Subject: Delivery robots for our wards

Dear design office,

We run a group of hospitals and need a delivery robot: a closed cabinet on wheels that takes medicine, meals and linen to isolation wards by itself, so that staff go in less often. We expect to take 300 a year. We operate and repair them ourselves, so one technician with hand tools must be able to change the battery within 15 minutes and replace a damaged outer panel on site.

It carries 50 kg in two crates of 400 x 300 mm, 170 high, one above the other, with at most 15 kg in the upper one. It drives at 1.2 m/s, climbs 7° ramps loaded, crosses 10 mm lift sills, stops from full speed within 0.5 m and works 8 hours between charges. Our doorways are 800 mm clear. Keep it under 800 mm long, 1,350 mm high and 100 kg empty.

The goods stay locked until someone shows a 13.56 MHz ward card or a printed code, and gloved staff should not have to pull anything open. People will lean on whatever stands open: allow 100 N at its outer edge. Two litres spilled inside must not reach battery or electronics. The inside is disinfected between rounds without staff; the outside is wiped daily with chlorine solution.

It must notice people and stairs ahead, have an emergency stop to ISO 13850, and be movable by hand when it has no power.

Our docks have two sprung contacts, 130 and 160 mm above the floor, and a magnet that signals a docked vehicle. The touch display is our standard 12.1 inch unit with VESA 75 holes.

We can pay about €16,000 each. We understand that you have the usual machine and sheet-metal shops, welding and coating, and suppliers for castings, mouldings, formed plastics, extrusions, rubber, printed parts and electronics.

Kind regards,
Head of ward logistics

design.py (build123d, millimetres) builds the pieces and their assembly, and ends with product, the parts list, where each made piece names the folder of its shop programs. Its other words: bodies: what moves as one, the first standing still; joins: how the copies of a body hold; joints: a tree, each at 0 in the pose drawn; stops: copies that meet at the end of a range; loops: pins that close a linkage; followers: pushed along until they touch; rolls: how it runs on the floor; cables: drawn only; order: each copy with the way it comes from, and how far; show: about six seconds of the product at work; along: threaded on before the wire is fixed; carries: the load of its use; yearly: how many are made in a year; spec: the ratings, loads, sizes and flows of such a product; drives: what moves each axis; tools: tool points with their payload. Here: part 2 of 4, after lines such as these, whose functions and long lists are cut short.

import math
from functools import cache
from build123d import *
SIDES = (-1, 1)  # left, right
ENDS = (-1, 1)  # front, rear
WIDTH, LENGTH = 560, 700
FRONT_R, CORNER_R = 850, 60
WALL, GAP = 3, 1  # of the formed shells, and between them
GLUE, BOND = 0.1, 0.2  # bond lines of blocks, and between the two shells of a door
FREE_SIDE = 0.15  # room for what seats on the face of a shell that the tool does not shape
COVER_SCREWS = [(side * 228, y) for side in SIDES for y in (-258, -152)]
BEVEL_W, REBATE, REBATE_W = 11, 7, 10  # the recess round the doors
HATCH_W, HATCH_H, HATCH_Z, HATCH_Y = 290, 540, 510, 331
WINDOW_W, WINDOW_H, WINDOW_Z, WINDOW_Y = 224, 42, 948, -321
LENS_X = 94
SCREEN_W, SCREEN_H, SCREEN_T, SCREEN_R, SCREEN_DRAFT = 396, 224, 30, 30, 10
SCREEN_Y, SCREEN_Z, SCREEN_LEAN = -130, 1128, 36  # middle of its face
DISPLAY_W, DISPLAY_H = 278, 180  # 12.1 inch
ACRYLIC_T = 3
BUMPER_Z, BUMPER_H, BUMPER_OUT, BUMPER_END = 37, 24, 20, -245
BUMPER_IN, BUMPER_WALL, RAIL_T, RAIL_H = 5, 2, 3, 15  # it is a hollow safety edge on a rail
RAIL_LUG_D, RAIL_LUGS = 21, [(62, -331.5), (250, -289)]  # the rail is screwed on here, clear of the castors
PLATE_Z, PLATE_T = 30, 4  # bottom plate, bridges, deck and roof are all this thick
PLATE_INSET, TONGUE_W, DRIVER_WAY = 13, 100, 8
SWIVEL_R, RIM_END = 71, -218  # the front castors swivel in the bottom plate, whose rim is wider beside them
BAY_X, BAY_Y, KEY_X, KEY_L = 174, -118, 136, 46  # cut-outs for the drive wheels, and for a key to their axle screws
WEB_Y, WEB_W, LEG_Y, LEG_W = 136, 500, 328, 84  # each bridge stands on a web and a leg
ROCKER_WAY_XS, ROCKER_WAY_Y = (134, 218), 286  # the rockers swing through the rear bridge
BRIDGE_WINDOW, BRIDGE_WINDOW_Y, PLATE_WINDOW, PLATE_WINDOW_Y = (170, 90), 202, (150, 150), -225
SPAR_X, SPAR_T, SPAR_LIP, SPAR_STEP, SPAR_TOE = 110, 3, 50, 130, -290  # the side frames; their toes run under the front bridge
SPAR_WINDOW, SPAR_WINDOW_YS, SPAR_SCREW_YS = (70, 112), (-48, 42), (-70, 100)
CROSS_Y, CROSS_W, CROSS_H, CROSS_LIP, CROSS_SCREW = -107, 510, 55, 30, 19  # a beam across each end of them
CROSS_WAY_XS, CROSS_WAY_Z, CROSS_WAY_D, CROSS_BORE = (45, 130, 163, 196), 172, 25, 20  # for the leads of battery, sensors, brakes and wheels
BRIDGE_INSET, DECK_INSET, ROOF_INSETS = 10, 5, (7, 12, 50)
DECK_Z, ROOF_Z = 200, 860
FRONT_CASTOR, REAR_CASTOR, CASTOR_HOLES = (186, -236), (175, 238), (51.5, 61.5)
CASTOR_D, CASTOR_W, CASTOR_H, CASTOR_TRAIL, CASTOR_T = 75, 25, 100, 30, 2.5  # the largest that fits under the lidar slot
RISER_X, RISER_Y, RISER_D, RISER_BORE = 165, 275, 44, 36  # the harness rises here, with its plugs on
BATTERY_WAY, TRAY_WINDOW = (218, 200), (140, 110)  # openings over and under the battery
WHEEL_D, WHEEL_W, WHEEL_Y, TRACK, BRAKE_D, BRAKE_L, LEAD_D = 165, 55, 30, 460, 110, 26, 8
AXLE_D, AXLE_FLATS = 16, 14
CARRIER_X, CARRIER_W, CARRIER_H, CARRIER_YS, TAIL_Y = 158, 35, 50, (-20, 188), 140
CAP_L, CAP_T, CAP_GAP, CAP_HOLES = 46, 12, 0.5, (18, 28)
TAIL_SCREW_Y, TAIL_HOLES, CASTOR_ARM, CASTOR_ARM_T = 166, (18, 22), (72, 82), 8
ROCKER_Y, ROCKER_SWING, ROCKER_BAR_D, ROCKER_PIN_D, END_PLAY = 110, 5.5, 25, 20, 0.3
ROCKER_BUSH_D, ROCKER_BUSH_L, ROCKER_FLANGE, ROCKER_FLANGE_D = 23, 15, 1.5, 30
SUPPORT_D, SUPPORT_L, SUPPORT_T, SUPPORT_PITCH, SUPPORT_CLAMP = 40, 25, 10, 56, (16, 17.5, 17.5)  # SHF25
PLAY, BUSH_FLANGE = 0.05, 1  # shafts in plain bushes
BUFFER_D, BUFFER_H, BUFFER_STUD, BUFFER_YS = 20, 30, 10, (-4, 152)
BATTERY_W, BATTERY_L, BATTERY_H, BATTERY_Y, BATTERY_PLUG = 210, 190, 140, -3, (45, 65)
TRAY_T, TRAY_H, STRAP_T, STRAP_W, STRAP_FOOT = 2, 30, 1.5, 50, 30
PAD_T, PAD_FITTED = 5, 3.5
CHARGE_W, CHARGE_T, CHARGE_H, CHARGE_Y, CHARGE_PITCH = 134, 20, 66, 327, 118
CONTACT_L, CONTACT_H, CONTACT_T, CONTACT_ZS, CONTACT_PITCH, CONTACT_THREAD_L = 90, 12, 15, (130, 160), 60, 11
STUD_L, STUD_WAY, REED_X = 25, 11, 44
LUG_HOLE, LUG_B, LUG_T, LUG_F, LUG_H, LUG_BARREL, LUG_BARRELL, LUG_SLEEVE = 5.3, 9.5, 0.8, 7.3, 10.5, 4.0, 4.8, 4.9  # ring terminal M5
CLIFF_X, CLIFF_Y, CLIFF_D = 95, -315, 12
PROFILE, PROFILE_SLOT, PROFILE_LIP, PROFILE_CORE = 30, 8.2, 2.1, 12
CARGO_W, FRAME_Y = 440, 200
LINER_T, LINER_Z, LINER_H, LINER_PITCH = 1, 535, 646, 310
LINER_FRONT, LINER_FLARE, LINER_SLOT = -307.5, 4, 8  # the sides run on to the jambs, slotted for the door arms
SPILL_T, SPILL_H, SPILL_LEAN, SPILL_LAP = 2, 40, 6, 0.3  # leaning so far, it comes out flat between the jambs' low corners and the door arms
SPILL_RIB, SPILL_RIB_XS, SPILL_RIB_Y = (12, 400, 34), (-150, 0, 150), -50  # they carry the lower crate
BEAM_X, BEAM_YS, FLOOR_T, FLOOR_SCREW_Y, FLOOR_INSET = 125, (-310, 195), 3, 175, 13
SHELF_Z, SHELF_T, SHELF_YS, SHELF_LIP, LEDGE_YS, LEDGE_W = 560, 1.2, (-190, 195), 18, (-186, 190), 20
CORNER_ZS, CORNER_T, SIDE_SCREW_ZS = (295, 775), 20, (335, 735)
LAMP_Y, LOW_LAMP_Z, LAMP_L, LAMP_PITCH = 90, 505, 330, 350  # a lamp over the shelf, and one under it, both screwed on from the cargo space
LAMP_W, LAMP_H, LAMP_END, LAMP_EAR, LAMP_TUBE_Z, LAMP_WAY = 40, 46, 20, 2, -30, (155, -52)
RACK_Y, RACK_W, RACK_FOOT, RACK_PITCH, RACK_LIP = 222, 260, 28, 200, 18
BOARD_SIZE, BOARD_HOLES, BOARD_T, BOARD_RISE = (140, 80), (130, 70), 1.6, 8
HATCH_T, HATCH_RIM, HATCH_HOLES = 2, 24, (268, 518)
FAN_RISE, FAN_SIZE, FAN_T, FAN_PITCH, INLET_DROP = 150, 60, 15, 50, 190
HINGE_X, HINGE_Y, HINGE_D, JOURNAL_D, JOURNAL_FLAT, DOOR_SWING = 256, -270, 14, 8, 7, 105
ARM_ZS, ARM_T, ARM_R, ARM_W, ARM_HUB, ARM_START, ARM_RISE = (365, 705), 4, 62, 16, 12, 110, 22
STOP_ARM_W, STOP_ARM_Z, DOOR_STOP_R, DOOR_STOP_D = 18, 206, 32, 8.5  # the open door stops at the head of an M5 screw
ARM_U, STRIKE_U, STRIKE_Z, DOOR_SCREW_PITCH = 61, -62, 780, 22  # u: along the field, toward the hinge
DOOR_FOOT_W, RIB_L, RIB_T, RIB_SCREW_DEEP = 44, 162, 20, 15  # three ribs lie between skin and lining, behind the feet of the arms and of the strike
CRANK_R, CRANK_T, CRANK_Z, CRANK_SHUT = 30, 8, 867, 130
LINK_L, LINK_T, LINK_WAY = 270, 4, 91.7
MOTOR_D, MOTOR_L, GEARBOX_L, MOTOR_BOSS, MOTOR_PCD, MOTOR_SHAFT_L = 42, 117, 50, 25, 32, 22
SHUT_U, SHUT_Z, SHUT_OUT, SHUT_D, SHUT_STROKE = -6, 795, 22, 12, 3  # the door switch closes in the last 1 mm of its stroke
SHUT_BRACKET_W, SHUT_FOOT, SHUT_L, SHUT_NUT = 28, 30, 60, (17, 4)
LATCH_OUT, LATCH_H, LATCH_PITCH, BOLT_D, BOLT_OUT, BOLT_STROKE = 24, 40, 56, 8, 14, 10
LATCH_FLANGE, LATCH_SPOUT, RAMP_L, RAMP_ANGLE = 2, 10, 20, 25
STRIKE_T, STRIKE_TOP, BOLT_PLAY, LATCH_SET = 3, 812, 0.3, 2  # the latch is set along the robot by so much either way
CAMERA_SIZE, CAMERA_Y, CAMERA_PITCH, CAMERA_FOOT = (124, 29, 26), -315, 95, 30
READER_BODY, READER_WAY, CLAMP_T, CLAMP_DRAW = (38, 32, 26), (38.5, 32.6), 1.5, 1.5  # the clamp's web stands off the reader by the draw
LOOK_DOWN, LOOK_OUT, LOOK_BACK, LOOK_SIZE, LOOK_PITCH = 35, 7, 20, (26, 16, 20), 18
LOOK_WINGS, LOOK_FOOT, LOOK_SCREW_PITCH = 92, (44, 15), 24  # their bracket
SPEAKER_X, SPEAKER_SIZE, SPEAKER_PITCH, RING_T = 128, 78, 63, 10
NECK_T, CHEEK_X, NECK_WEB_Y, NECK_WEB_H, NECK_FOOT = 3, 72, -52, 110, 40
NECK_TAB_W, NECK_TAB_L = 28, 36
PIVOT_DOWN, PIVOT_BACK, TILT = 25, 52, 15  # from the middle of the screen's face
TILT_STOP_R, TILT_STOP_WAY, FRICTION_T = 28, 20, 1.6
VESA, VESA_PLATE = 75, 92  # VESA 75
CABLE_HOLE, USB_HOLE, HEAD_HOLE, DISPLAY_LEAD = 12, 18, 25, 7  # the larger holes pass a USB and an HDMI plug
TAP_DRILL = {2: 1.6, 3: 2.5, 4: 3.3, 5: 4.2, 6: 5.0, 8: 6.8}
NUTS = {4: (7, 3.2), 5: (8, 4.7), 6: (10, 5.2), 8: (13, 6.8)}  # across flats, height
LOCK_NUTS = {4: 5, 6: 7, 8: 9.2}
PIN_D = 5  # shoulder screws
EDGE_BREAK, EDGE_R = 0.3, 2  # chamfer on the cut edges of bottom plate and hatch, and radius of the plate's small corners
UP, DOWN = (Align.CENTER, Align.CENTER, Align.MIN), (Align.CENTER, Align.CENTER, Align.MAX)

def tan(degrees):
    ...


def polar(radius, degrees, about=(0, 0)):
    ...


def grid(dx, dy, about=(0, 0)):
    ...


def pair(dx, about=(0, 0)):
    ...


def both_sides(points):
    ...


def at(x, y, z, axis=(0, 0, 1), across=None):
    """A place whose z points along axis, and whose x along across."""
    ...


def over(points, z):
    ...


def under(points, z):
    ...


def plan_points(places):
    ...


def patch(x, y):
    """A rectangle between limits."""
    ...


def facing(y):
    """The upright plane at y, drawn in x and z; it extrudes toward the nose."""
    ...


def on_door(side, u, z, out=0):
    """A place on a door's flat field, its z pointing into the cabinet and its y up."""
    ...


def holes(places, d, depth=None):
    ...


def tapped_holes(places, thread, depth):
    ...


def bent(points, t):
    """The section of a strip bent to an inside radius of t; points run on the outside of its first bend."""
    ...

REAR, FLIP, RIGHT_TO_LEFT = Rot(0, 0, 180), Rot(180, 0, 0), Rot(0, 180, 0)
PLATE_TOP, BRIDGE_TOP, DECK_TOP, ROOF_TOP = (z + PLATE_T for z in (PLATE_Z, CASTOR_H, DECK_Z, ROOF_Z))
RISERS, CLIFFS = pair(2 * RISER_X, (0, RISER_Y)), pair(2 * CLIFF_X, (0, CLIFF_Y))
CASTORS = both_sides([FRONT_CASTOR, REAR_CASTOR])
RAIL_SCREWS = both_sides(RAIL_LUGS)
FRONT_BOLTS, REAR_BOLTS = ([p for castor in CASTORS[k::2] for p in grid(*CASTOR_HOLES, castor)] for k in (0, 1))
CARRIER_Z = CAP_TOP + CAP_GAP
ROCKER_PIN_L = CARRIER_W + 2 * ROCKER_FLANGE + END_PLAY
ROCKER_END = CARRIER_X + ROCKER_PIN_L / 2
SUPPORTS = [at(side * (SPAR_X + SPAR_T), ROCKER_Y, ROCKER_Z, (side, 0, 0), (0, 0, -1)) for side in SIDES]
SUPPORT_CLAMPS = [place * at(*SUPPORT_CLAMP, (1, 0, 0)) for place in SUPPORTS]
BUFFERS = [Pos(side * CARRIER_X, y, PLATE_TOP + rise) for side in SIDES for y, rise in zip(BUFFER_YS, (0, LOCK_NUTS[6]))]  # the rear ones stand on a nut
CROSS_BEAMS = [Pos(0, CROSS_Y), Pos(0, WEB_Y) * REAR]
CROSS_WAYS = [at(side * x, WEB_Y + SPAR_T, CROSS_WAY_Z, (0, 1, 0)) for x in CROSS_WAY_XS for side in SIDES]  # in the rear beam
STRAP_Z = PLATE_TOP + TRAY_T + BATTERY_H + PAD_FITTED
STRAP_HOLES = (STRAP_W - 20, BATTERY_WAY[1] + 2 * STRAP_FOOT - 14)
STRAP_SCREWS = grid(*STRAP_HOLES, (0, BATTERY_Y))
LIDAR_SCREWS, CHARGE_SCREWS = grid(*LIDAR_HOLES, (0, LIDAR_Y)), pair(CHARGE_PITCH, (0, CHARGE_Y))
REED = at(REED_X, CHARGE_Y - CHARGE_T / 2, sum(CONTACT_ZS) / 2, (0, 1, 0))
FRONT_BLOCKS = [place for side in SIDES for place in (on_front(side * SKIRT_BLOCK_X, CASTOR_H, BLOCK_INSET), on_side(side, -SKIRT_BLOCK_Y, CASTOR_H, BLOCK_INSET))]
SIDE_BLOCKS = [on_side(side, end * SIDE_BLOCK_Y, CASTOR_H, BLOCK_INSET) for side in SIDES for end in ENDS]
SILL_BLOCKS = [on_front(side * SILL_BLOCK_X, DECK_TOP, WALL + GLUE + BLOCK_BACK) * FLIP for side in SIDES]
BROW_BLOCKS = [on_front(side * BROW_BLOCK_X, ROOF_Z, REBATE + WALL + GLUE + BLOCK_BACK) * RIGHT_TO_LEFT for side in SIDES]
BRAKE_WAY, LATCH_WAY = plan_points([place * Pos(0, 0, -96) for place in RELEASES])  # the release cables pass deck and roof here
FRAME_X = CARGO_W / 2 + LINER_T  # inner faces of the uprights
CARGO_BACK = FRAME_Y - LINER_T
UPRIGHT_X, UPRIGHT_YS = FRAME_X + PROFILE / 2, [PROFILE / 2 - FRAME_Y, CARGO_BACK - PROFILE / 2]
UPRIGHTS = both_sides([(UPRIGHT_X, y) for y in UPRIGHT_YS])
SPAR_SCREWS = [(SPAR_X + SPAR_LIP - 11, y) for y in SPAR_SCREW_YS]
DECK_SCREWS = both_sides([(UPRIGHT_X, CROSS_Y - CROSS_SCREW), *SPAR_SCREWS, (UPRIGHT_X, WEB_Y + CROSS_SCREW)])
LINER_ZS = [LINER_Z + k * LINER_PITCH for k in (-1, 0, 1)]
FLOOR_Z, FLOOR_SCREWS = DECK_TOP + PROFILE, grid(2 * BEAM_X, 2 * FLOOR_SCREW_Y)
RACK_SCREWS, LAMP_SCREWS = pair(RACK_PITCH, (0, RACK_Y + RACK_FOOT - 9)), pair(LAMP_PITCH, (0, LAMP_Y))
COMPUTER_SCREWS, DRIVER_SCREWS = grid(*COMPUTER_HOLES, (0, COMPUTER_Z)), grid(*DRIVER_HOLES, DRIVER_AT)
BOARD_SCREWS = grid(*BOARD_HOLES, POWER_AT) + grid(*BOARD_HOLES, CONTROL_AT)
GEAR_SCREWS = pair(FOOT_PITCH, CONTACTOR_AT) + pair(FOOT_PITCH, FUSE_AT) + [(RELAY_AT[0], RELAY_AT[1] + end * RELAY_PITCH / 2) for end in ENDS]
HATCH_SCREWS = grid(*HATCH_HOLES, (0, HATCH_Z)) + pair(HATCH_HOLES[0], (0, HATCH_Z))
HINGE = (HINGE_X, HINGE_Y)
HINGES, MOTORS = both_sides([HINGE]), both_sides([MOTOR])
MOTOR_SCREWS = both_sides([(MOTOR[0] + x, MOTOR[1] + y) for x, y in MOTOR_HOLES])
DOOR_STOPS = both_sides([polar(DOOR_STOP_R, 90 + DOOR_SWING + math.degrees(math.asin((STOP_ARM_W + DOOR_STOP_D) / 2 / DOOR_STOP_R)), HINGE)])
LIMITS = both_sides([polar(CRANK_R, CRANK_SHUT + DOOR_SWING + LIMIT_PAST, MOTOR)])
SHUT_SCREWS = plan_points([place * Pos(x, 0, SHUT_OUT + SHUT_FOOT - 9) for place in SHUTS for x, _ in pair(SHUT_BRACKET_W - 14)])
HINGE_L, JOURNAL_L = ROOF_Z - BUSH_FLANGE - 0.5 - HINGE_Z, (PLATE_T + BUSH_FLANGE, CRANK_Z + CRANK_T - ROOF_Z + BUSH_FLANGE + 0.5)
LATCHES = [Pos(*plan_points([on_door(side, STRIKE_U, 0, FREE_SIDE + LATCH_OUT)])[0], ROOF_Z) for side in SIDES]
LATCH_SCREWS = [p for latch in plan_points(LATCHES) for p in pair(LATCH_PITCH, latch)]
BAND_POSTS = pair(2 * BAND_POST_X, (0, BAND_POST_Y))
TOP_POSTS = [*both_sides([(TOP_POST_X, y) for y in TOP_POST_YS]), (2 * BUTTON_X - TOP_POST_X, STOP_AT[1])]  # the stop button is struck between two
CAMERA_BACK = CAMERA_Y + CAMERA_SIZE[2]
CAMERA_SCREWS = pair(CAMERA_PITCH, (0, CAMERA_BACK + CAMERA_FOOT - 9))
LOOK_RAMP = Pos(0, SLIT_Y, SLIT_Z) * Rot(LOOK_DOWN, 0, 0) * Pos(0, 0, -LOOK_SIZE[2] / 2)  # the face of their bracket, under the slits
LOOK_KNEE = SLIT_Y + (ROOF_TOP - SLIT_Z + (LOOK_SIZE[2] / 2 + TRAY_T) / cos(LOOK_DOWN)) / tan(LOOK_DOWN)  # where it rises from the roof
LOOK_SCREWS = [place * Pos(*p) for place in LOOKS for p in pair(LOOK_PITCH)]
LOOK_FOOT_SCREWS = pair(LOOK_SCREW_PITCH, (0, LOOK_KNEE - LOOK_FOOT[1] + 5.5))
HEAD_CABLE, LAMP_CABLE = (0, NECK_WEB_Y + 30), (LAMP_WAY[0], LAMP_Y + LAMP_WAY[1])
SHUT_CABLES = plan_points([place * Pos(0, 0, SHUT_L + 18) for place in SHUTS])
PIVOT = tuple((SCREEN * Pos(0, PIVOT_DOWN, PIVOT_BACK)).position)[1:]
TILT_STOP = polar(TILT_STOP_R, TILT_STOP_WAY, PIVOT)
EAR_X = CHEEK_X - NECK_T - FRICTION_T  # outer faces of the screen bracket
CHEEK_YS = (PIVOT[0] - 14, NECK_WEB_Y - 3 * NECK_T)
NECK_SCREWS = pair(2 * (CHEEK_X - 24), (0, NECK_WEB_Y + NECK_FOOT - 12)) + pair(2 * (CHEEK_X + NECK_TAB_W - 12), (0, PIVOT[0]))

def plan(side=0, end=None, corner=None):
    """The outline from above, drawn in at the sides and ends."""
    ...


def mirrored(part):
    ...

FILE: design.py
def make_speaker_ring():
    with BuildPart() as ring:
        with BuildSketch():
            RectangleRounded(SPEAKER_SIZE, SPEAKER_SIZE, 8)
            Circle(35, mode=Mode.SUBTRACT)
        extrude(amount=RING_T)
        holes(grid(SPEAKER_PITCH, SPEAKER_PITCH), 2.3)
    return ring.part


# ---------------------------------------------------------------- chassis


def make_bottom_plate():
    """Its front rim carries the bumper's rail."""
    key, tail_y, foot = [WHEEL_Y + end * KEY_L / 2 for end in ENDS], BUFFER_YS[1] + BUFFER_D / 2, WEB_W / 2 + 6
    right = [(BAY_X, BAY_Y), (BAY_X, key[0]), (KEY_X, key[0]), (KEY_X, key[1]), (BAY_X, key[1]), (BAY_X, WEB_Y - 8)]
    right += [(foot, WEB_Y - 8), (foot, tail_y), (TONGUE_W / 2, tail_y), (TONGUE_W / 2, LEG_Y + 6)]
    with BuildPart() as plate:
        with BuildSketch() as outline:
            for inset, end in ((BUMPER_IN + RAIL_T, RIM_END), (PLATE_INSET, BAY_Y)):
                add(plan(inset) & patch((-WIDTH, WIDTH), (-LENGTH, end)))
            Polygon(*right, *[(-x, y) for x, y in right[::-1]], align=None)
            fillet([v for v in outline.vertices() if v.Y > BAY_Y - 1], 5)
            fillet([v for v in outline.vertices() if abs(v.Y - RIM_END) < 0.01], EDGE_R)
            for y, size in ((PLATE_WINDOW_Y, PLATE_WINDOW), (BATTERY_Y, TRAY_WINDOW)):
                with Locations((0, y)):
                    RectangleRounded(*size, 10, mode=Mode.SUBTRACT)
            with Locations(*CASTORS[::2]):
                Circle(SWIVEL_R, mode=Mode.SUBTRACT)
        extrude(amount=PLATE_T)
        holes(plan_points(FRONT_BLOCKS + SIDE_BLOCKS[::2]), DRIVER_WAY)  # a driver passes here to the shells' screws
        notches = [Vector(*p, PLATE_T / 2) for p in plan_points(FRONT_BLOCKS[1::2])]  # two of these ways open into the castors' holes
        fillet([e for e in plate.edges().filter_by(Axis.Z) for p in notches if (e.center() - p).length < DRIVER_WAY], EDGE_R)
        for points, d in ((CLIFFS, 2 * CLIFF_D), (plan_points(SUPPORT_CLAMPS), 12), (plan_points(BUFFERS), 6), (RAIL_SCREWS, 4.5)):
            holes(points, d)
    return plate.part


def bridge(webs):
    """It carries a skirt and the side shells; the underside of its top lies on z = 0. webs: from x to x."""
    bend, foot = 2 * PLATE_T, PLATE_TOP - CASTOR_H
    with BuildPart() as bridge:
        with BuildSketch():
            add(plan(BRIDGE_INSET) & patch((-WIDTH, WIDTH), (-LENGTH, -WEB_Y - bend)))
            with Locations((0, bend + PLATE_T - LEG_Y)):  # bend relief
                RectangleRounded(LEG_W + 2 * bend, 60, 2, align=(Align.CENTER, Align.MAX), mode=Mode.SUBTRACT)
            with Locations((0, -BRIDGE_WINDOW_Y)):
                RectangleRounded(*BRIDGE_WINDOW, 10, mode=Mode.SUBTRACT)
        extrude(amount=PLATE_T)
        for y, back, (left, right) in (*[(-WEB_Y, -2 * bend, web) for web in webs], (-LEG_Y, 2 * bend, (-LEG_W / 2, LEG_W / 2))):
            with BuildSketch(Plane.YZ.offset(left)):
                add(bent([(y + back, PLATE_T), (y, PLATE_T), (y, foot)], PLATE_T))
            extrude(amount=right - left)
        holes(plan_points(FRONT_BLOCKS + SIDE_BLOCKS[::2]), 4, bend)
    return bridge.part


def make_front_bridge():
    """The front castors are bolted under it; its web is slotted for the toes of the side frames."""
    inner, outer = SPAR_X - GAP, SPAR_X + SPAR_T + GAP
    with BuildPart() as front:
        add(bridge([(-WEB_W / 2, -outer), (-inner, inner), (outer, WEB_W / 2)]))
        with BuildSketch():  # bend relief
            with Locations(*pair(inner + outer, (0, -WEB_Y))):
                SlotCenterToCenter(5 * PLATE_T, outer - inner, rotation=90)
        extrude(amount=PLATE_T, mode=Mode.SUBTRACT)
        holes(FRONT_BOLTS, 9, 2 * PLATE_T)
        holes(COVER_SCREWS + LIDAR_SCREWS, 4, 2 * PLATE_T)
        holes(CLIFFS, CLIFF_D, 2 * PLATE_T)  # M12 x 1
    return front.part


def make_rear_bridge():
    """Drawn as the front one; it is fitted half a turn round."""
    inner, outer = ROCKER_WAY_XS
    with BuildPart() as rear:
        add(bridge([(-WEB_W / 2, -outer), (-inner, inner), (outer, WEB_W / 2)]))
        with BuildSketch():
            with Locations(*pair(inner + outer, (0, -ROCKER_WAY_Y))):
                RectangleRounded(outer - inner, LENGTH / 2, 8, align=(Align.CENTER, Align.MIN))
        extrude(amount=PLATE_T, mode=Mode.SUBTRACT)
        holes([(-x, -y) for x, y in CHARGE_SCREWS], 4, 2 * PLATE_T)
    return rear.part


def make_right_side_frame():
    """It runs from beside a front castor to the rear bridge, holds the rockers' axle and carries the deck."""
    with BuildPart() as frame:
        with BuildSketch(facing(WEB_Y)):
            add(bent([(SPAR_X, PLATE_TOP), (SPAR_X, DECK_Z), (SPAR_X + SPAR_LIP, DECK_Z)], SPAR_T))
        extrude(amount=WEB_Y - CROSS_Y)
        with BuildSketch(Plane.YZ.offset(SPAR_X)):
            add(patch((-WEB_Y, CROSS_Y), (PLATE_TOP, SPAR_STEP)))
            add(patch((SPAR_TOE, -WEB_Y), (PLATE_TOP, CASTOR_H)))
        extrude(amount=SPAR_T)
        with BuildSketch(Plane.YZ.offset(SPAR_X)):
            with Locations(*[(y, (PLATE_TOP + DECK_Z) / 2) for y in SPAR_WINDOW_YS]):
                RectangleRounded(*SPAR_WINDOW, 15)
        extrude(amount=SPAR_T, mode=Mode.SUBTRACT)
        holes([SUPPORTS[1]], ROCKER_BAR_D + 1, 2 * SPAR_T)
        holes([SUPPORTS[1] * Pos(*p) for p in pair(SUPPORT_PITCH)], 6.6, 2 * SPAR_T)
        holes(over(SPAR_SCREWS, DECK_Z), 6.4, 2 * SPAR_T)
    return frame.part


def make_left_side_frame():
    return mirrored(make_right_side_frame())


def make_cross_beam():
    """One carries the deck beside the front uprights and one beside the rear ones; its web lies on y = 0."""
    ways = [x for x, _ in pair(STRAP_HOLES[0]) + both_sides(pair(TAIL_HOLES[0], (CARRIER_X, 0)))]
    with BuildPart() as beam:
        with BuildSketch(Plane.YZ):
            add(bent([(0, DECK_Z - CROSS_H), (0, DECK_Z), (-CROSS_LIP, DECK_Z)], SPAR_T))
        extrude(amount=CROSS_W / 2, both=True)
        holes(over(pair(2 * UPRIGHT_X, (0, -CROSS_SCREW)), DECK_Z), 6.4, 2 * SPAR_T)
        holes([Pos(x, -CROSS_SCREW, DECK_Z) for x in ways], DRIVER_WAY, 2 * SPAR_T)  # for the strap's screws, and for a key to those of the castor arms
        holes([CROSS_BEAMS[1].inverse() * place for place in CROSS_WAYS], CROSS_WAY_D, 2 * SPAR_T)
    return beam.part


def make_rocker_axle():
    """Its shoulders and a washer at each end give the rockers their end play."""
    with BuildPart() as axle:
        Cylinder((ROCKER_PIN_D - PLAY) / 2, 2 * ROCKER_END)
        chamfer(axle.edges().filter_by(GeomType.CIRCLE), 1)
        Cylinder(ROCKER_BAR_D / 2, 2 * (ROCKER_END - ROCKER_PIN_L))
        tapped_holes([Pos(0, 0, ROCKER_END), FLIP * Pos(0, 0, ROCKER_END)], 8, 18)
    return axle.part


def make_carrier():
    """The rocker's beam: the hub motor's axle lies in its slot, and the castor arm on its tail."""
    with BuildPart() as carrier:
        with BuildSketch(Plane.YZ):
            add(patch(CARRIER_YS, (0, CASTOR_H - CARRIER_Z)))
            add(patch((CARRIER_YS[0], TAIL_Y), (0, CARRIER_H)))
            with Locations((WHEEL_Y, 0)):
                Rectangle(AXLE_D + 0.2, AXLE_FLATS - CAP_GAP, align=(Align.CENTER, Align.MIN), mode=Mode.SUBTRACT)
        extrude(amount=CARRIER_W / 2, both=True)
        holes([at(0, ROCKER_Y, CARRIER_H / 2, (1, 0, 0))], ROCKER_BUSH_D)
        chamfer(carrier.edges().filter_by(GeomType.CIRCLE), 0.5)
        tapped_holes(under(grid(*CAP_HOLES, (0, WHEEL_Y)), 0) + over(grid(*TAIL_HOLES, (0, TAIL_SCREW_Y)), CASTOR_H - CARRIER_Z), 6, 14)
    return carrier.part


def make_castor_arm():
    """The right one, about the castor's axis; the left one is the same upside down."""
    (half, reach), root = (size / 2 for size in CASTOR_ARM), (CARRIER_X - REAR_CASTOR[0], TAIL_SCREW_Y - REAR_CASTOR[1])
    end = TAIL_Y + 3 - REAR_CASTOR[1]
    with BuildPart() as arm:
        with BuildSketch() as outline:
            Polygon((-half, end), (root[0] + CARRIER_W / 2 + 2, end), (half, -reach), (half, reach), (-half, reach), align=None)
            fillet(outline.vertices(), 6)
            Circle(16, mode=Mode.SUBTRACT)
        extrude(amount=CASTOR_ARM_T)
        holes(grid(*CASTOR_HOLES), 9)
        holes(grid(*TAIL_HOLES, root), 6.6)
    return arm.part


def make_axle_cap():
    with BuildPart() as cap:
        with BuildSketch():
            RectangleRounded(CARRIER_W, CAP_L, 5)
        extrude(amount=CAP_T)
        holes(grid(*CAP_HOLES), 6.6)
    return cap.part


def bumper_band(out, inside, end):
    with BuildSketch() as band:
        add(plan(-out) & patch((-WIDTH, WIDTH), (-LENGTH, end)))
        add(plan(inside), mode=Mode.SUBTRACT)
    return band.face()


def make_bumper_rail():
    """Flat bar, bent round the nose of the bottom plate; the lugs welded in behind it lie on the plate and take its screws."""
    with BuildPart() as rail:
        extrude(bumper_band(-BUMPER_IN, BUMPER_IN + RAIL_T, BUMPER_END), RAIL_H / 2, both=True)
        with Locations(*over(RAIL_SCREWS, PLATE_TOP - BUMPER_Z)):
            Cylinder(RAIL_LUG_D / 2, PLATE_T, align=UP)
        holes(RAIL_SCREWS, 4)
    return rail.part


def make_battery_tray():
    with BuildPart() as tray:
        for plane, span, width in ((Plane.XZ, BATTERY_W, BATTERY_L), (Plane.YZ, BATTERY_L, BATTERY_W)):
            half = span / 2 + 0.5 + TRAY_T
            with BuildSketch(plane):
                add(bent([(-half, TRAY_H), (-half, 0), (half, 0), (half, TRAY_H)], TRAY_T))
            extrude(amount=width / 2 - 10, both=True)
        with BuildSketch():
            RectangleRounded(*TRAY_WINDOW, 10)
        extrude(amount=TRAY_T, mode=Mode.SUBTRACT)
    return tray.part


def make_battery_strap():
    """Its feet lie on the deck, which is z = 0; it dips through the opening onto the pack."""
    half = BATTERY_WAY[1] / 2
    leg = [(half + STRAP_FOOT, STRAP_T), (half - 4, STRAP_T), (half - 4, STRAP_Z + STRAP_T - DECK_TOP)]
    with BuildPart() as strap:
        with BuildSketch(Plane.YZ):
            add(bent([*[(-y, z) for y, z in leg], *leg[::-1]], STRAP_T))
        extrude(amount=STRAP_W / 2, both=True)
        holes(grid(*STRAP_HOLES), 5)
    return strap.part


def make_battery_pad():
    """At its free thickness; the strap squeezes it by 30%."""
    with BuildPart() as pad:
        Box(STRAP_W, BATTERY_L - 30, PAD_T, align=DOWN)
    return pad.part


def make_charge_block():
    with BuildPart() as block:
        Box(CHARGE_W, CHARGE_T, CHARGE_H, align=UP)
        holes(pair(CHARGE_PITCH), 4.5)
        holes([at(x, 0, z - BRIDGE_TOP, (0, 1, 0)) for z in CONTACT_ZS for x, _ in pair(CONTACT_PITCH)], 5.5)
        holes([at(0, 0, z - BRIDGE_TOP, (0, 1, 0)) for z in CONTACT_ZS], STUD_WAY)  # the terminal studs stand free in these
        holes([Pos(0, -CHARGE_Y, -BRIDGE_TOP) * REED], 8)
    return block.part


def make_charge_contact():
    with BuildPart() as contact:
        Box(CONTACT_L, CONTACT_H, CONTACT_T, align=UP)
        tapped_holes(under([*pair(CONTACT_PITCH), (0, 0)], 0), 5, CONTACT_THREAD_L)
    return contact.part


def circuit_board():
    with BuildPart() as board:
        with BuildSketch():
            RectangleRounded(*BOARD_SIZE, 3)
        extrude(amount=BOARD_T)
        holes(grid(*BOARD_HOLES), 3.2)
    return board.part


def make_power_board():
    return circuit_board()


def make_door_board():
    return circuit_board()


# ---------------------------------------------------------------- cabinet


def make_deck():
    """The battery lifts out through it, under the cargo floor."""
    with BuildPart() as deck:
        with BuildSketch():
            add(plan(DECK_INSET))
            with Locations((0, BATTERY_Y)):
                RectangleRounded(*BATTERY_WAY, 5, mode=Mode.SUBTRACT)
        extrude(amount=PLATE_T)
        holes(DOOR_STOPS, 5)
        for points, d in ((UPRIGHTS, 9), (DECK_SCREWS, 5.5), (FLOOR_SCREWS, 5.4), (HINGES, JOURNAL_D + 2), (RISERS, RISER_D), ([BRAKE_WAY], CABLE_HOLE)):
            holes(points, d)
        holes(RACK_SCREWS + STRAP_SCREWS + plan_points(SILL_BLOCKS), 4)
    return deck.part


def make_roof():
    with BuildPart() as roof:
        extrude(plan(*ROOF_INSETS), PLATE_T, (0, 0, 1))
        for points, d in ((UPRIGHTS, 9), (HINGES, JOURNAL_D + 2), (MOTORS, MOTOR_BOSS + 0.3), (RISERS, RISER_D), (BAND_POSTS + TOP_POSTS + NECK_SCREWS, 5.5), (MOTOR_SCREWS, 4.3)):
            holes(points, d)
        holes(RACK_SCREWS + CAMERA_SCREWS + LATCH_SCREWS + SHUT_SCREWS + LAMP_SCREWS + LOOK_FOOT_SCREWS + plan_points(BROW_BLOCKS), 4)
        holes(LIMITS, 8)  # M8 x 1
        holes(plan_points(LATCHES), LATCH_SPOUT + 2 * LATCH_SET + 1)
        holes([LAMP_CABLE, *SHUT_CABLES, LATCH_WAY], CABLE_HOLE)
    return roof.part


def profile_section():
    """Slot profile 30 x 30, slot 8."""
    face, lip, core = PROFILE / 2, PROFILE / 2 - PROFILE_LIP, PROFILE_CORE / 2
    half = [(face, PROFILE_SLOT / 2), (lip, PROFILE_SLOT / 2), (lip, 8.25), (core + 3.5, 8.25), (core, 4.75)]
    with BuildSketch() as section:
        RectangleRounded(PROFILE, PROFILE, 2)
        with PolarLocations(0, 4):
            Polygon(*half, *[(x, -y) for x, y in half[::-1]], align=None, mode=Mode.SUBTRACT)
        Circle(TAP_DRILL[8] / 2, mode=Mode.SUBTRACT)
    return section.face()


def make_upright():
    """The corner screws pass through it from +y, and their heads seat on its core."""
    length = ROOF_Z - DECK_TOP
    with BuildPart() as upright:
        extrude(profile_section(), length, (0, 0, 1))
        holes([Pos(0, 0, length), FLIP], 8, 20)
        with Locations(*[at(0, PROFILE / 2, z - DECK_TOP, (0, 1, 0)) for z in CORNER_ZS]):
            CounterBoreHole(5.5 / 2, 5, PROFILE_LIP + 1)
    return upright.part


def make_floor_beam():
    with BuildPart() as beam:
        extrude(facing(BEAM_YS[0]) * profile_section(), BEAM_YS[1] - BEAM_YS[0], (0, 1, 0))
        holes([(0, end * FLOOR_SCREW_Y) for end in ENDS], 4.5)
    return beam.part


def make_cargo_floor():
    with BuildPart() as floor:
        with BuildSketch() as outline:
            add(plan(FLOOR_INSET))
            with Locations((0, CARGO_BACK - LINER_T)):
                Rectangle(CARGO_W - 2 * LINER_T, LENGTH, align=(Align.CENTER, Align.MAX), mode=Mode.INTERSECT)
            fillet(outline.vertices(), 4)
        extrude(amount=FLOOR_T)
        with Locations(*over(FLOOR_SCREWS, FLOOR_T)):
            CounterSinkHole(4.5 / 2, 9 / 2, counter_sink_angle=90)
    return floor.part

def cargo_plan(inset):
    """The room between liners and jambs from above, drawn in all round."""
    half, reach = CARGO_W / 2 - inset, LENGTH / 2
    right = [(half + (reach - FRAME_Y) * tan(LINER_FLARE), -reach), (half, -FRAME_Y), (half, CARGO_BACK - inset)]
    with BuildSketch() as outline:
        Polygon(*right, *[(-x, y) for x, y in right[::-1]], align=None)
        add(plan(REBATE + WALL + GAP + inset), mode=Mode.INTERSECT)
        fillet([v for v in outline.vertices() if abs(v.Y + FRAME_Y) > 1], max(7 - inset, 1))
    return outline.face()


def spill_body(depth):
    return Solid.make_loft([cargo_plan(depth + inset - SPILL_LAP).outer_wire().moved(Pos(0, 0, z)) for z, inset in ((depth, SPILL_LEAN * (1 - depth / SPILL_H)), (SPILL_H, 0))], True)


def make_spill_tray():
    """It holds 2.2 litres on a 7 degree ramp, with a crate on its ribs, and lifts out to be washed; its rim presses on the liners."""
    with BuildPart() as tray:
        add(spill_body(0))
        add(spill_body(SPILL_T), mode=Mode.SUBTRACT)
        with Locations(*over([(x, SPILL_RIB_Y) for x in SPILL_RIB_XS], SPILL_T)):
            Box(*SPILL_RIB, align=UP)
    return tray.part


def make_liner_side():
    """The right one, about the middle of its height; the left one is the same upside down."""
    half, knee = CARGO_W / 2, -FRAME_Y - 1
    with BuildPart() as side:
        with BuildSketch():
            add(bent([(half + (knee - LINER_FRONT) * tan(LINER_FLARE), LINER_FRONT), (half, knee), (half, CARGO_BACK - 0.5)], LINER_T))
        extrude(amount=LINER_H / 2, both=True)
        with BuildSketch(Plane.YZ):
            with Locations(*[(knee - 5, z - ARM_RISE + ARM_T / 2 - LINER_Z) for z in ARM_ZS]):
                Rectangle(FRAME_Y, LINER_SLOT, align=(Align.MAX, Align.CENTER))
        extrude(amount=WIDTH, mode=Mode.SUBTRACT)
        holes([at(FRAME_X, y, z - LINER_Z, (1, 0, 0)) for y in UPRIGHT_YS for z in LINER_ZS], 6, 3)
    return side.part


def make_liner_back():
    """Drawn as seen from behind, on the rear uprights."""
    with BuildPart() as back:
        with BuildSketch():
            with Locations((0, LINER_Z)):
                RectangleRounded(2 * (FRAME_X + PROFILE - 2), LINER_H, 3)
        extrude(amount=LINER_T)
        holes(both_sides([(UPRIGHT_X, z) for z in LINER_ZS]), 6)
        holes(both_sides([(UPRIGHT_X, z) for z in CORNER_ZS]), 6.5)
        holes(pair(LAMP_PITCH, (0, LOW_LAMP_Z)), 6)
        holes([(LAMP_WAY[0], LOW_LAMP_Z + LAMP_WAY[1])], CABLE_HOLE)
    return back.part


def make_ledge():
    with BuildPart() as ledge:
        with BuildSketch(Plane.XZ):
            add(bent([(-LEDGE_W, 0), (0, 0), (0, -LEDGE_W + 2)], SHELF_T))
        extrude(amount=(LEDGE_YS[1] - LEDGE_YS[0]) / 2, both=True)
    return ledge.part


def make_shelf():
    """The front lip keeps the goods on it; the rear one hooks behind the ledges."""
    front, rear = SHELF_YS
    with BuildPart() as shelf:
        with BuildSketch(Plane.YZ):
            add(bent([(front, SHELF_LIP), (front, 0), (rear - SHELF_T, 0), (rear - SHELF_T, -SHELF_LIP)], SHELF_T))
        extrude(amount=CARGO_W / 2 - 2.5, both=True)
    return shelf.part


def make_electronics_tray():
    """It stands between deck and roof, and holds all switchgear behind the hatch; drawn as seen from behind, its face on z = 0."""
    foot, half = RACK_FOOT - TRAY_T, RACK_W / 2 + 2 * TRAY_T
    with BuildPart() as tray:
        with BuildSketch(Plane.YZ):
            add(bent([(DECK_TOP, foot), (DECK_TOP, -TRAY_T), (ROOF_Z, -TRAY_T), (ROOF_Z, foot)], TRAY_T))
        extrude(amount=RACK_W / 2 - 10, both=True)
        with BuildSketch(facing((DECK_TOP + ROOF_Z) / 2)):
            add(bent([(-half, -RACK_LIP), (-half, 0), (half, 0), (half, -RACK_LIP)], TRAY_T))
        extrude(amount=(ROOF_Z - DECK_TOP) / 2 - 20, both=True)
        holes(COMPUTER_SCREWS + DRIVER_SCREWS + GEAR_SCREWS, 5.4)
        holes(BOARD_SCREWS, 4.2)
        holes([at(x, z, y - RACK_Y - TRAY_T, (0, 1, 0)) for x, y in RACK_SCREWS for z in (DECK_TOP, ROOF_Z)], 5, 2 * TRAY_T)
    return tray.part


def make_hatch():
    with BuildPart() as hatch:
        with BuildSketch():
            RectangleRounded(HATCH_W, HATCH_H, 20)
            for row in range(-3, 4):  # the fan blows out here
                with Locations((0, FAN_RISE + 7 * row)):
                    SlotOverall(2 * math.sqrt(27**2 - (7 * row) ** 2), 4, mode=Mode.SUBTRACT)
            with Locations((0, -INLET_DROP)), GridLocations(70, 10, 3, 5):  # and draws in here
                SlotOverall(60, 4, mode=Mode.SUBTRACT)
        extrude(amount=HATCH_T)
        holes([(x, z - HATCH_Z) for x, z in HATCH_SCREWS], 5)
        holes(grid(FAN_PITCH, FAN_PITCH, (0, FAN_RISE)), 4.5)
    return hatch.part


# ---------------------------------------------------------------- door gear


def make_hinge_shaft():
    low, high = JOURNAL_L
    with BuildPart() as shaft:
        with Locations((0, 0, -low)):
            Cylinder((JOURNAL_D - PLAY) / 2, low + HINGE_L + high, align=UP)
        chamfer(shaft.edges().filter_by(GeomType.CIRCLE), 0.5)
        Cylinder(HINGE_D / 2, HINGE_L, align=UP)
        with Locations((JOURNAL_FLAT, 0, HINGE_L + high)):  # flat for the crank's set screw
            Box(JOURNAL_D, JOURNAL_D, CRANK_T, align=DOWN, mode=Mode.SUBTRACT)
    return shaft.part


def make_gooseneck():
    """About the hinge's axis, x along the door's field; it swings round the jamb as the door opens."""
    hinge = (on_door(1, 0, 0, FREE_SIDE).inverse() * Pos(*HINGE)).position
    face, middle, width = -hinge.Z, ARM_U + hinge.X, DOOR_FOOT_W
    foot = face + 2 * ARM_T
    with BuildPart() as arm:
        with BuildSketch():
            SlotArc(CenterArc((0, 0), ARM_R, ARM_START, 120), ARM_W)
            with Locations((0, foot)):
                Rectangle(4 * ARM_R, 4 * ARM_R, align=(Align.CENTER, Align.MIN), mode=Mode.INTERSECT)
            with Locations((middle, foot)):
                Rectangle(width, ARM_W + 2, align=(Align.CENTER, Align.MIN))
            with Locations(polar(ARM_R / 2, ARM_START)):
                Rectangle(ARM_R, ARM_W, rotation=ARM_START)
            Circle(ARM_HUB)
            Circle((HINGE_D + 0.2) / 2, mode=Mode.SUBTRACT)
        extrude(amount=ARM_T)
        with BuildSketch(Plane.YZ.offset(middle)):
            add(bent([(foot + ARM_T, 0), (face, 0), (face, ARM_RISE + 10)], ARM_T))
        extrude(amount=width / 2, both=True)
        holes([at(x, face, ARM_RISE, (0, 1, 0)) for x, _ in pair(DOOR_SCREW_PITCH, (middle, 0))], 5.5, 2 * ARM_T)
    return arm.part


def make_stop_arm():
    """At the foot of a hinge shaft; it keeps a push on the open door out of link and gearbox."""
    with BuildPart() as arm:
        with BuildSketch():
            RectangleRounded(DOOR_STOP_R + 4, STOP_ARM_W, 3, align=(Align.MIN, Align.CENTER))
            Circle(ARM_HUB)
            Circle((HINGE_D + 0.2) / 2, mode=Mode.SUBTRACT)
        extrude(amount=ARM_T)
    return arm.part


def make_crank():
    with BuildPart() as crank:
        with BuildSketch():
            with Locations((CRANK_R / 2, 0)):
                SlotCenterToCenter(CRANK_R, 14)
            Circle(11)
        extrude(amount=CRANK_T)
        Hole(JOURNAL_D / 2)
        holes([(CRANK_R, 0)], 4)
        holes([at(-11, 0, CRANK_T / 2, (-1, 0, 0))], 4, 11)
    return crank.part


def make_link():
    with BuildPart() as link:
        with BuildSketch():
            with Locations((LINK_L / 2, 0)):
                SlotCenterToCenter(LINK_L, 15)
        extrude(amount=LINK_T)
        holes([(0, 0), (LINK_L, 0)], PIN_D + 2)
    return link.part


def make_strike():
    """Its ramp lifts the bolt when the door is pushed shut."""
    top, knee = STRIKE_TOP - STRIKE_Z, LATCH_OUT + 14
    with BuildPart() as strike:
        with BuildSketch(Plane.YZ):
            add(bent([(-10, 0), (top, 0), (top, knee), polar(RAMP_L, 90 + RAMP_ANGLE, (top, knee))], STRIKE_T))
        extrude(amount=DOOR_FOOT_W / 2, both=True)
        with BuildSketch(facing(top)):  # the bolt bears on its far edge
            with Locations((0, LATCH_OUT + BOLT_PLAY - 1)):
                SlotOverall(BOLT_D + 8, BOLT_D + 2)
        extrude(amount=STRIKE_T, mode=Mode.SUBTRACT)
        holes(pair(DOOR_SCREW_PITCH), 5.5)
    return strike.part


def make_switch_bracket():
    """About the door switch's axis; it hangs from the roof."""
    top = ROOF_Z - SHUT_Z
    with BuildPart() as bracket:
        with BuildSketch(Plane.YZ):
            add(bent([(-SHUT_D - 2, 0), (top, 0), (top, SHUT_FOOT)], TRAY_T))
        extrude(amount=SHUT_BRACKET_W / 2, both=True)
        holes([(0, 0)], SHUT_D + 0.3)
        holes([at(x, top, SHUT_FOOT - 9, (0, 1, 0)) for x, _ in pair(SHUT_BRACKET_W - 14)], 4.5, 2 * TRAY_T)
    return bracket.part


# ---------------------------------------------------------------- head and screen


def make_camera_window():
    with BuildPart() as window:
        with BuildSketch():
            SlotOverall(WINDOW_W, WINDOW_H)
        extrude(amount=ACRYLIC_T)
        holes(pair(2 * LENS_X), 16.5)
    return window.part


def make_camera_bracket():
    top = WINDOW_Z + CAMERA_SIZE[1] / 2 - ROOF_TOP
    with BuildPart() as bracket:
        with BuildSketch(Plane.YZ):
            add(bent([(CAMERA_FOOT, 0), (0, 0), (0, top)], TRAY_T))
        extrude(amount=CAMERA_SIZE[0] / 2, both=True)
        with BuildSketch():  # the camera is aimed in these slots
            with Locations(*[(x, y - CAMERA_BACK) for x, y in CAMERA_SCREWS]):
                SlotOverall(8, 4.5, rotation=90)
        extrude(amount=TRAY_T, mode=Mode.SUBTRACT)
        holes([at(x, 0, WINDOW_Z - ROOF_TOP, (0, 1, 0)) for x, _ in CAMERA_SCREWS], 4.5)
        holes([at(0, 0, WINDOW_Z - ROOF_TOP, (0, 1, 0))], USB_HOLE)
    return bracket.part


def make_sensor_bracket():
    """Its foot lies on the roof; the floor sensors stand on the wings of its ramp."""
    width, length = LOOK_FOOT
    end = (LOOK_RAMP * Pos(0, LOOK_BACK + LOOK_SIZE[1], -TRAY_T)).position
    with BuildPart() as bracket:
        with BuildSketch(Plane.YZ):
            add(bent([(LOOK_KNEE - length, ROOF_TOP), (LOOK_KNEE, ROOF_TOP), (end.Y, end.Z)], TRAY_T))
        extrude(amount=width / 2, both=True)
        with BuildSketch(Plane(LOOK_RAMP)):
            with Locations((0, LOOK_BACK + LOOK_SIZE[1])):
                RectangleRounded(LOOK_WINGS, LOOK_SIZE[1] - 2, 2, align=(Align.CENTER, Align.MAX))
        extrude(amount=-TRAY_T)
        holes(over(LOOK_FOOT_SCREWS, ROOF_TOP + TRAY_T), 4.5, 2 * TRAY_T)
        holes(LOOK_SCREWS, 3.4, 2 * TRAY_T)
    return bracket.part


def make_reader_clamp():
    """Its legs stand on the inside of the head band, and its screws draw the reader's flange onto the outside.
    They are set finger-tight, with thread-locker: the web springs, and keeps about 100 N on each leg."""
    half, back = READER_BODY[0] / 2 + 4, -READER_BODY[2] - CLAMP_DRAW - CLAMP_T
    seat = -WALL - half**2 / (2 * FRONT_R)
    with BuildPart() as clamp:
        with BuildSketch(Plane.XZ):
            add(bent([(-half, seat), (-half, back), (half, back), (half, seat)], CLAMP_T))
        extrude(amount=10, both=True)
        holes(pair(READER_BODY[0] - 14), 3.4)
    return clamp.part


def make_neck():
    """A channel that stands on the roof on three feet; its two cheeks rise through the covers to the screen's pivots."""
    (front, rear), bend, relief = CHEEK_YS, 2 * NECK_T, 3 * NECK_T
    pivot, stop = ((y, z - ROOF_TOP) for y, z in (PIVOT, TILT_STOP))
    with BuildSketch() as cheek:
        Polygon((front, relief), (rear, relief), (rear, stop[1] + 20), (pivot[0] + 14, stop[1] + 20), (front, pivot[1] + 2), align=None)
        fillet([v for v in cheek.vertices() if v.Y > NECK_WEB_H], 10)
        with Locations(pivot):
            Circle(6.1 / 2, mode=Mode.SUBTRACT)
        SlotArc(CenterArc(pivot, TILT_STOP_R, TILT_STOP_WAY - TILT + 0.4, 2 * TILT - 0.8), 7.4, mode=Mode.SUBTRACT)
    with BuildPart() as neck:
        with BuildSketch(Plane.XY.offset(relief)):
            add(bent([(-CHEEK_X, front), (-CHEEK_X, NECK_WEB_Y), (CHEEK_X, NECK_WEB_Y), (CHEEK_X, front)], NECK_T))
        extrude(amount=NECK_WEB_H - relief)
        with BuildSketch(facing(front + NECK_TAB_L / 2)):
            for side in SIDES:
                add(bent([(side * (CHEEK_X + NECK_TAB_W), 0), (side * (CHEEK_X - NECK_T), 0), (side * (CHEEK_X - NECK_T), 2 * bend)], NECK_T))
        extrude(amount=NECK_TAB_L / 2, both=True)
        with BuildSketch(Plane.YZ):
            add(bent([(NECK_WEB_Y + NECK_FOOT, 0), (NECK_WEB_Y - NECK_T, 0), (NECK_WEB_Y - NECK_T, 2 * bend)], NECK_T))
        extrude(amount=CHEEK_X - 4 * NECK_T, both=True)
        with BuildSketch(Plane.YZ.offset(-CHEEK_X), Plane.YZ.offset(CHEEK_X - NECK_T)):
            add(cheek.sketch)
        extrude(amount=NECK_T)
        holes(NECK_SCREWS, 6.4, bend)
    return neck.part


def make_screen_bracket():
    """On the back of the screen's housing, which is z = 0."""
    pivot = (PIVOT_DOWN, PIVOT_BACK - SCREEN_T)
    stop = polar(TILT_STOP_R, 90 + SCREEN_LEAN + TILT_STOP_WAY, pivot)
    with BuildPart() as bracket:
        with BuildSketch(Plane.XZ):
            add(bent([(-EAR_X, stop[1] + 11), (-EAR_X, 0), (EAR_X, 0), (EAR_X, stop[1] + 11)], NECK_T))
        extrude(amount=VESA_PLATE / 2, both=True)
        with BuildSketch(Plane.YZ) as ear:
            half, root = VESA_PLATE / 2, 2 * NECK_T + 1
            Polygon((-half, 0), (half, 0), (half, root), (pivot[0] + 8, pivot[1] + 12), (stop[0] - 2, stop[1] + 11), (-half, root), align=None)
            fillet([v for v in ear.vertices() if v.Y > pivot[1]], 8)
        extrude(amount=EAR_X, both=True, mode=Mode.INTERSECT)
        holes(grid(VESA, VESA), 4.5)
        holes([(0, 0)], HEAD_HOLE)
        holes([at(0, *pivot, (1, 0, 0))], 6.1)
        holes([at(0, *stop, (1, 0, 0))], 4.1)
    return bracket.part


def make_bezel():
    with BuildPart() as bezel:
        with BuildSketch():
            RectangleRounded(SCREEN_W, SCREEN_H, SCREEN_R)
            RectangleRounded(DISPLAY_W + 1, DISPLAY_H + 1, 2, mode=Mode.SUBTRACT)
        extrude(amount=ACRYLIC_T)
    return bezel.part


# ---------------------------------------------------------------- standard parts

CAP_HEADS, BUTTON_HEADS = {2: 3.8, 3: 5.5, 4: 7, 5: 8.5, 6: 10, 8: 13}, {4: 7.6, 5: 9.5, 6: 10.5, 8: 14}
PAN_HEADS = {2.9: (5.5, 2.4), 4.8: (9.1, 4)}


def hex_socket(z, across, depth):
    with BuildSketch(Plane.XY.offset(z)) as hexagon:
        RegularPolygon(across / 2, 6, major_radius=False)
    return Solid.extrude(hexagon.sketch.face(), (0, 0, -depth))


@cache
def make_cap_screw(d, length):
    with BuildPart() as screw:
        Cylinder(CAP_HEADS[d] / 2, d, align=UP)
        chamfer(screw.edges().group_by(Axis.Z)[-1], 0.1 * d)
        Cylinder(d / 2, length, align=DOWN)
        add(hex_socket(d, 0.8 * d, 0.55 * d), mode=Mode.SUBTRACT)
    return screw.part


@cache
def make_button_screw(d, length):
    rim, high = BUTTON_HEADS[d] / 2, 0.55 * d
    with BuildPart() as screw:
        with BuildSketch(Plane.XZ):
            with BuildLine():
                Polyline((0.4 * d, high), (0, high), (0, -length), (d / 2, -length), (d / 2, 0), (rim, 0), (rim, 0.15 * high))
                RadiusArc((rim, 0.15 * high), (0.4 * d, high), -1.3 * d)
            make_face()
        revolve(axis=Axis.Z)
        add(hex_socket(high, 0.62 * d, 0.6 * high), mode=Mode.SUBTRACT)
    return screw.part


def make_sunk_screw(d, length):
    with BuildPart() as screw:
        Cone(d / 2, 1.12 * d, 0.62 * d, align=DOWN)
        Cylinder(d / 2, length, align=DOWN)
        add(hex_socket(0, 0.62 * d, 0.38 * d), mode=Mode.SUBTRACT)
    return screw.part


@cache
def make_tapping_screw(d, length):
    across, high = PAN_HEADS[d]
    with BuildPart() as screw:
        Cylinder(across / 2, high, align=UP)
        fillet(screw.edges().group_by(Axis.Z)[-1], 0.42 * high)
        Cylinder(d / 2, length, align=DOWN)
        chamfer(screw.edges().group_by(Axis.Z)[0], 0.38 * d)
        with Locations((0, 0, high)):
            for turn in (0, 90):
                Box(0.55 * across, 0.12 * across, high, rotation=(0, 0, turn), mode=Mode.SUBTRACT)
    return screw.part


def make_set_screw():
    with BuildPart() as screw:
        Cylinder(2, 8, align=DOWN)
        chamfer(screw.edges().group_by(Axis.Z)[0], 0.45)
        add(hex_socket(0, 2, 2.3), mode=Mode.SUBTRACT)
    return screw.part


def make_shoulder_screw():
    with BuildPart() as screw:
        Cylinder(PIN_D / 2, 6, align=UP)
        Cylinder(1.5, 2, align=DOWN)
        with Locations((0, 0, -2)):
            Cylinder(2, 6, align=DOWN)
        with Locations((0, 0, 6)):
            Cylinder(4.5, 4, align=UP)
        add(hex_socket(10, 2.5, 2), mode=Mode.SUBTRACT)
    return screw.part


@cache
def make_nut(d, across, high):
    with BuildPart() as nut:
        with BuildSketch():
            RegularPolygon(across / 2, 6, major_radius=False)
        extrude(amount=high)
        Hole(d / 2)
    return nut.part


@cache
def make_lock_nut(d):
    with BuildPart() as nut:
        add(make_nut(d, *NUTS[d]))
        Cylinder(0.45 * NUTS[d][0], LOCK_NUTS[d], align=UP)
        Hole(d / 2)
    return nut.part


def make_washer(bore, outer, thickness):
    with BuildPart() as washer:
        Cylinder(outer / 2, thickness, align=UP)
        Hole(bore / 2)
    return washer.part


def make_disc_spring():
    """As it sits, pressed from 1 to 0.8 high."""
    with BuildPart() as disc:
        with BuildSketch(Plane.XZ):
            Polygon((6.25, 0), (6.25, 0.7), (3.1, 0.8), (3.1, 0.1), align=None)
        revolve(axis=Axis.Z)
    return disc.part


def make_collared(bore, outer, length, collar, thickness):
    """A flanged bush, a clinch nut or a rivet nut: the collar stands on z = 0."""
    with BuildPart() as part:
        Cylinder(outer / 2, length, align=DOWN)
        Cylinder(collar / 2, thickness, align=UP)
        Hole(bore / 2)
    return part.part


def make_standoff(d, across, length, stud):
    with BuildPart() as standoff:
        with BuildSketch():
            RegularPolygon(across / 2, 6, major_radius=False)
        extrude(amount=length)
        Cylinder(d / 2, stud, align=DOWN)
        holes([Pos(0, 0, length)], d, 2 * d)
    return standoff.part


def make_slot_nut():
    """Its shoulders bear under the lips on z = 0; the slot runs along x, and a sprung ball holds it there."""
    floor = PROFILE_CORE / 2 + PROFILE_LIP - PROFILE / 2
    half = [(3.9, 1.2), (3.9, 0), (6.75, 0), (6.75, -3.5), (4.65, -5.6)]
    with BuildPart() as nut:
        with BuildSketch(Plane.YZ.offset(-6)):
            Polygon(*half[::-1], *[(-y, z) for y, z in half], align=None)
        extrude(amount=16)
        with Locations((7, 0, floor + 1.75)):
            Sphere(1.75)
        Hole(2.5)
    return nut.part


def make_cable_bush():
    return make_collared(CABLE_HOLE - 3, CABLE_HOLE, PLATE_T + 2, CABLE_HOLE + 4, 1.5)


def make_harness_bush():
    return make_collared(RISER_BORE, RISER_D, PLATE_T + 4, RISER_D + 5, 2)


def make_beam_bush():
    return make_collared(CROSS_BORE, CROSS_WAY_D, SPAR_T + 3, CROSS_WAY_D + 4, 1.5)


def make_split_grommet(lead):
    return make_collared(lead, HEAD_HOLE, WALL + 2, HEAD_HOLE + 5, 2)


def make_buffer():
    with BuildPart() as buffer:
        Cylinder(BUFFER_D / 2, BUFFER_H, align=UP)
        fillet(buffer.edges().group_by(Axis.Z)[-1], 1)
        Cylinder(3, BUFFER_STUD, align=DOWN)
    return buffer.part


def make_shaft_support():
    """Its flange lies on z = 0; a screw along x draws the slit shut."""
    lug = SUPPORT_CLAMP[0]
    with BuildPart() as support:
        with BuildSketch():
            SlotCenterToCenter(SUPPORT_PITCH, 14)
        extrude(amount=SUPPORT_T)
        with BuildSketch():
            Circle(SUPPORT_D / 2)
            Rectangle(2 * lug, SUPPORT_D / 2 + 2, align=(Align.CENTER, Align.MIN))
        extrude(amount=SUPPORT_L)
        Hole(ROCKER_BAR_D / 2)
        Box(1.5, SUPPORT_D, SUPPORT_L, align=(Align.CENTER, Align.MIN, Align.MIN), mode=Mode.SUBTRACT)
        holes(pair(SUPPORT_PITCH), 7)
        for d, depth in ((5, 2 * lug), (5.5, lug)):
            holes([at(*SUPPORT_CLAMP, (1, 0, 0))], d, depth)
    return support.part


def make_lug_terminal():
    with BuildPart() as terminal:
        with BuildSketch():
            Circle(LUG_B / 2)
            with Locations((LUG_F / 2 - 0.1, 0)):
                Rectangle(LUG_F - 0.2, 0.85 * LUG_BARREL)  # the neck, which runs into the barrel
            Circle(LUG_HOLE / 2, mode=Mode.SUBTRACT)
        extrude(amount=LUG_T)
        with BuildSketch(Plane.YZ.offset(LUG_F - 0.8)):
            with Locations((0, LUG_BARREL / 2)):
                Circle(LUG_BARREL / 2)
                Circle(LUG_BARREL / 2 - LUG_T, mode=Mode.SUBTRACT)
        extrude(amount=LUG_BARRELL)
    return terminal.part


def make_lug_sleeve():
    with BuildPart() as sleeve:
        with BuildSketch(Plane.YZ.offset(LUG_F)):
            with Locations((0, LUG_BARREL / 2)):
                Circle(LUG_SLEEVE / 2)
                Circle(LUG_BARREL / 2 + 0.03, mode=Mode.SUBTRACT)
        extrude(amount=LUG_H)
        fillet(sleeve.edges().filter_by(GeomType.CIRCLE).group_by(Axis.X)[-1].sort_by(SortBy.RADIUS)[-1], 0.2)
    return sleeve.part


# ---------------------------------------------------------------- bought units


def make_hub_stator():
    """About the wheel's middle; the axle points to -z, with its flats across x."""
    shoulder = TRACK / 2 - CARRIER_X - CARRIER_W / 2
    with BuildPart() as stator:
        with Locations((0, 0, -shoulder)):
            Cylinder(AXLE_D / 2, CARRIER_W + 1, align=DOWN)
            Box(AXLE_FLATS, AXLE_D, CARRIER_W + 1, align=DOWN, mode=Mode.INTERSECT)
            Cylinder(10, shoulder + WHEEL_W / 2 - 4, align=UP)
        Cylinder(52, WHEEL_W - 20)
    return stator.part


def make_hub_brake():
    """Its coil housing sits on the axle, beside the wheel; the leads and the release cable leave its rim."""
    with BuildPart() as brake:
        with Locations((0, 0, -WHEEL_W / 2 - 0.5)):
            Cylinder(BRAKE_D / 2, BRAKE_L, align=DOWN)
        chamfer(brake.edges().group_by(Axis.Z)[0], 1)
        Hole(10)
    return brake.part


def make_hub_rotor():
    with BuildPart() as rotor:
        Cylinder(64, WHEEL_W)
        with Locations((0, 0, WHEEL_W / 2), (0, 0, -WHEEL_W / 2)), PolarLocations(54, 6):  # cover screws
            Cylinder(3.5, 3, mode=Mode.SUBTRACT)
        Cylinder(53, WHEEL_W - 19, mode=Mode.SUBTRACT)
        with Locations((0, 0, WHEEL_W / 2 - 3.9)):
            Cylinder(10 + PLAY, WHEEL_W, align=DOWN, mode=Mode.SUBTRACT)
    return rotor.part


def make_tyre():
    with BuildPart() as tyre:
        Cylinder(WHEEL_D / 2, WHEEL_W)
        fillet(tyre.edges().filter_by(GeomType.CIRCLE), 10)
        Hole(64)
    return tyre.part


def safety_edge(depth):
    """The bumper as it lies depth under its skin, about the middle of its height."""
    half = BUMPER_H / 2 - depth
    with BuildPart() as edge:
        with BuildSketch() as outline:
            add(bumper_band(BUMPER_OUT - depth, BUMPER_IN - GLUE - depth, BUMPER_END - depth))
            ends = outline.vertices().group_by(Axis.Y)[-1].sort_by(Axis.X)
            fillet([ends[0], ends[-1]], half + 1)
        extrude(amount=half, both=True)
        rim = [e for face in edge.faces().filter_by(Plane.XY) for e in face.edges()]
        fillet([e for e in rim if plan().distance_to(Vector(e.center().X, e.center().Y)) > 1], half - 1)
    return edge.part


def make_bumper():
    """Its contact strips meet after 3 mm, from ahead or aside, and the hollow gives 16 more; a resistor at the far end proves strips and lead."""
    with BuildPart() as bumper:
        add(safety_edge(0))
        add(safety_edge(BUMPER_WALL), mode=Mode.SUBTRACT)
    return bumper.part


def make_castor_plate():
    with BuildPart() as plate:
        with BuildSketch():
            RectangleRounded(67, 77, 6)
        extrude(amount=-CASTOR_T)
        holes(grid(*CASTOR_HOLES), 8.2)
        with Locations((0, 0, -CASTOR_T)):
            Cone(23, 18, 4, align=DOWN)  # upper race
            Cylinder(5, 12, align=DOWN)  # king pin
        with Locations((0, 0, -14.2)):
            Cone(4.8, 7.4, 2.4, align=DOWN)
    return plate.part


def make_castor_fork():
    top, axle = -11.5, (0, CASTOR_TRAIL, CASTOR_D / 2 - CASTOR_H)
    with BuildPart() as fork:
        with BuildSketch(Plane.XZ):
            with Locations((0, top - CASTOR_H)):
                RectangleRounded(32 + 2 * CASTOR_T, 2 * CASTOR_H, 6)
                RectangleRounded(32, 2 * (CASTOR_H - CASTOR_T), 3.5, mode=Mode.SUBTRACT)
        extrude(amount=CASTOR_D, both=True)
        with BuildSketch(Plane.YZ):
            Polygon((-25, top), (-25, top - 9), (axle[1] - 6, axle[2] - 10), (axle[1] + 11, axle[2] - 6), (25, top), align=None)
        extrude(amount=CASTOR_D, both=True, mode=Mode.INTERSECT)
        with Locations((0, 0, top)):
            Cone(25, 23, 4.9, align=UP)  # lower race
            Cylinder(5.1, 12, mode=Mode.SUBTRACT)
        with Locations(at(*axle, (1, 0, 0))):
            Cylinder(4, 48)
            with Locations((0, 0, 16 + CASTOR_T), Pos(0, 0, -16 - CASTOR_T) * FLIP):
                add(make_nut(7, 13, 5))
    return fork.part


def make_castor_wheel():
    with BuildPart() as wheel:
        Cylinder(CASTOR_D / 2, CASTOR_W)
        fillet(wheel.edges().filter_by(GeomType.CIRCLE), 4)
        with Locations((0, 0, CASTOR_W / 2), (0, 0, -CASTOR_W / 2)):
            Cylinder(25, 15, mode=Mode.SUBTRACT)
        Cylinder(9, 31.6)
        Hole(4.1)
    return wheel.part


def make_battery():
    with BuildPart() as battery:
        Box(BATTERY_W, BATTERY_L, BATTERY_H, align=UP)
        fillet(battery.edges(), 4)
        with BuildSketch(Plane.YZ.offset(-80), Plane.YZ.offset(80)):  # handles
            with Locations((0, BATTERY_H)):
                RectangleRounded(130, 84, 16)
                RectangleRounded(106, 60, 6, mode=Mode.SUBTRACT)
        extrude(amount=7, both=True)
        with Locations((*BATTERY_PLUG, BATTERY_H)):  # keyed socket, with its angled plug
            Box(22, 36, 20, align=UP)
    return battery.part
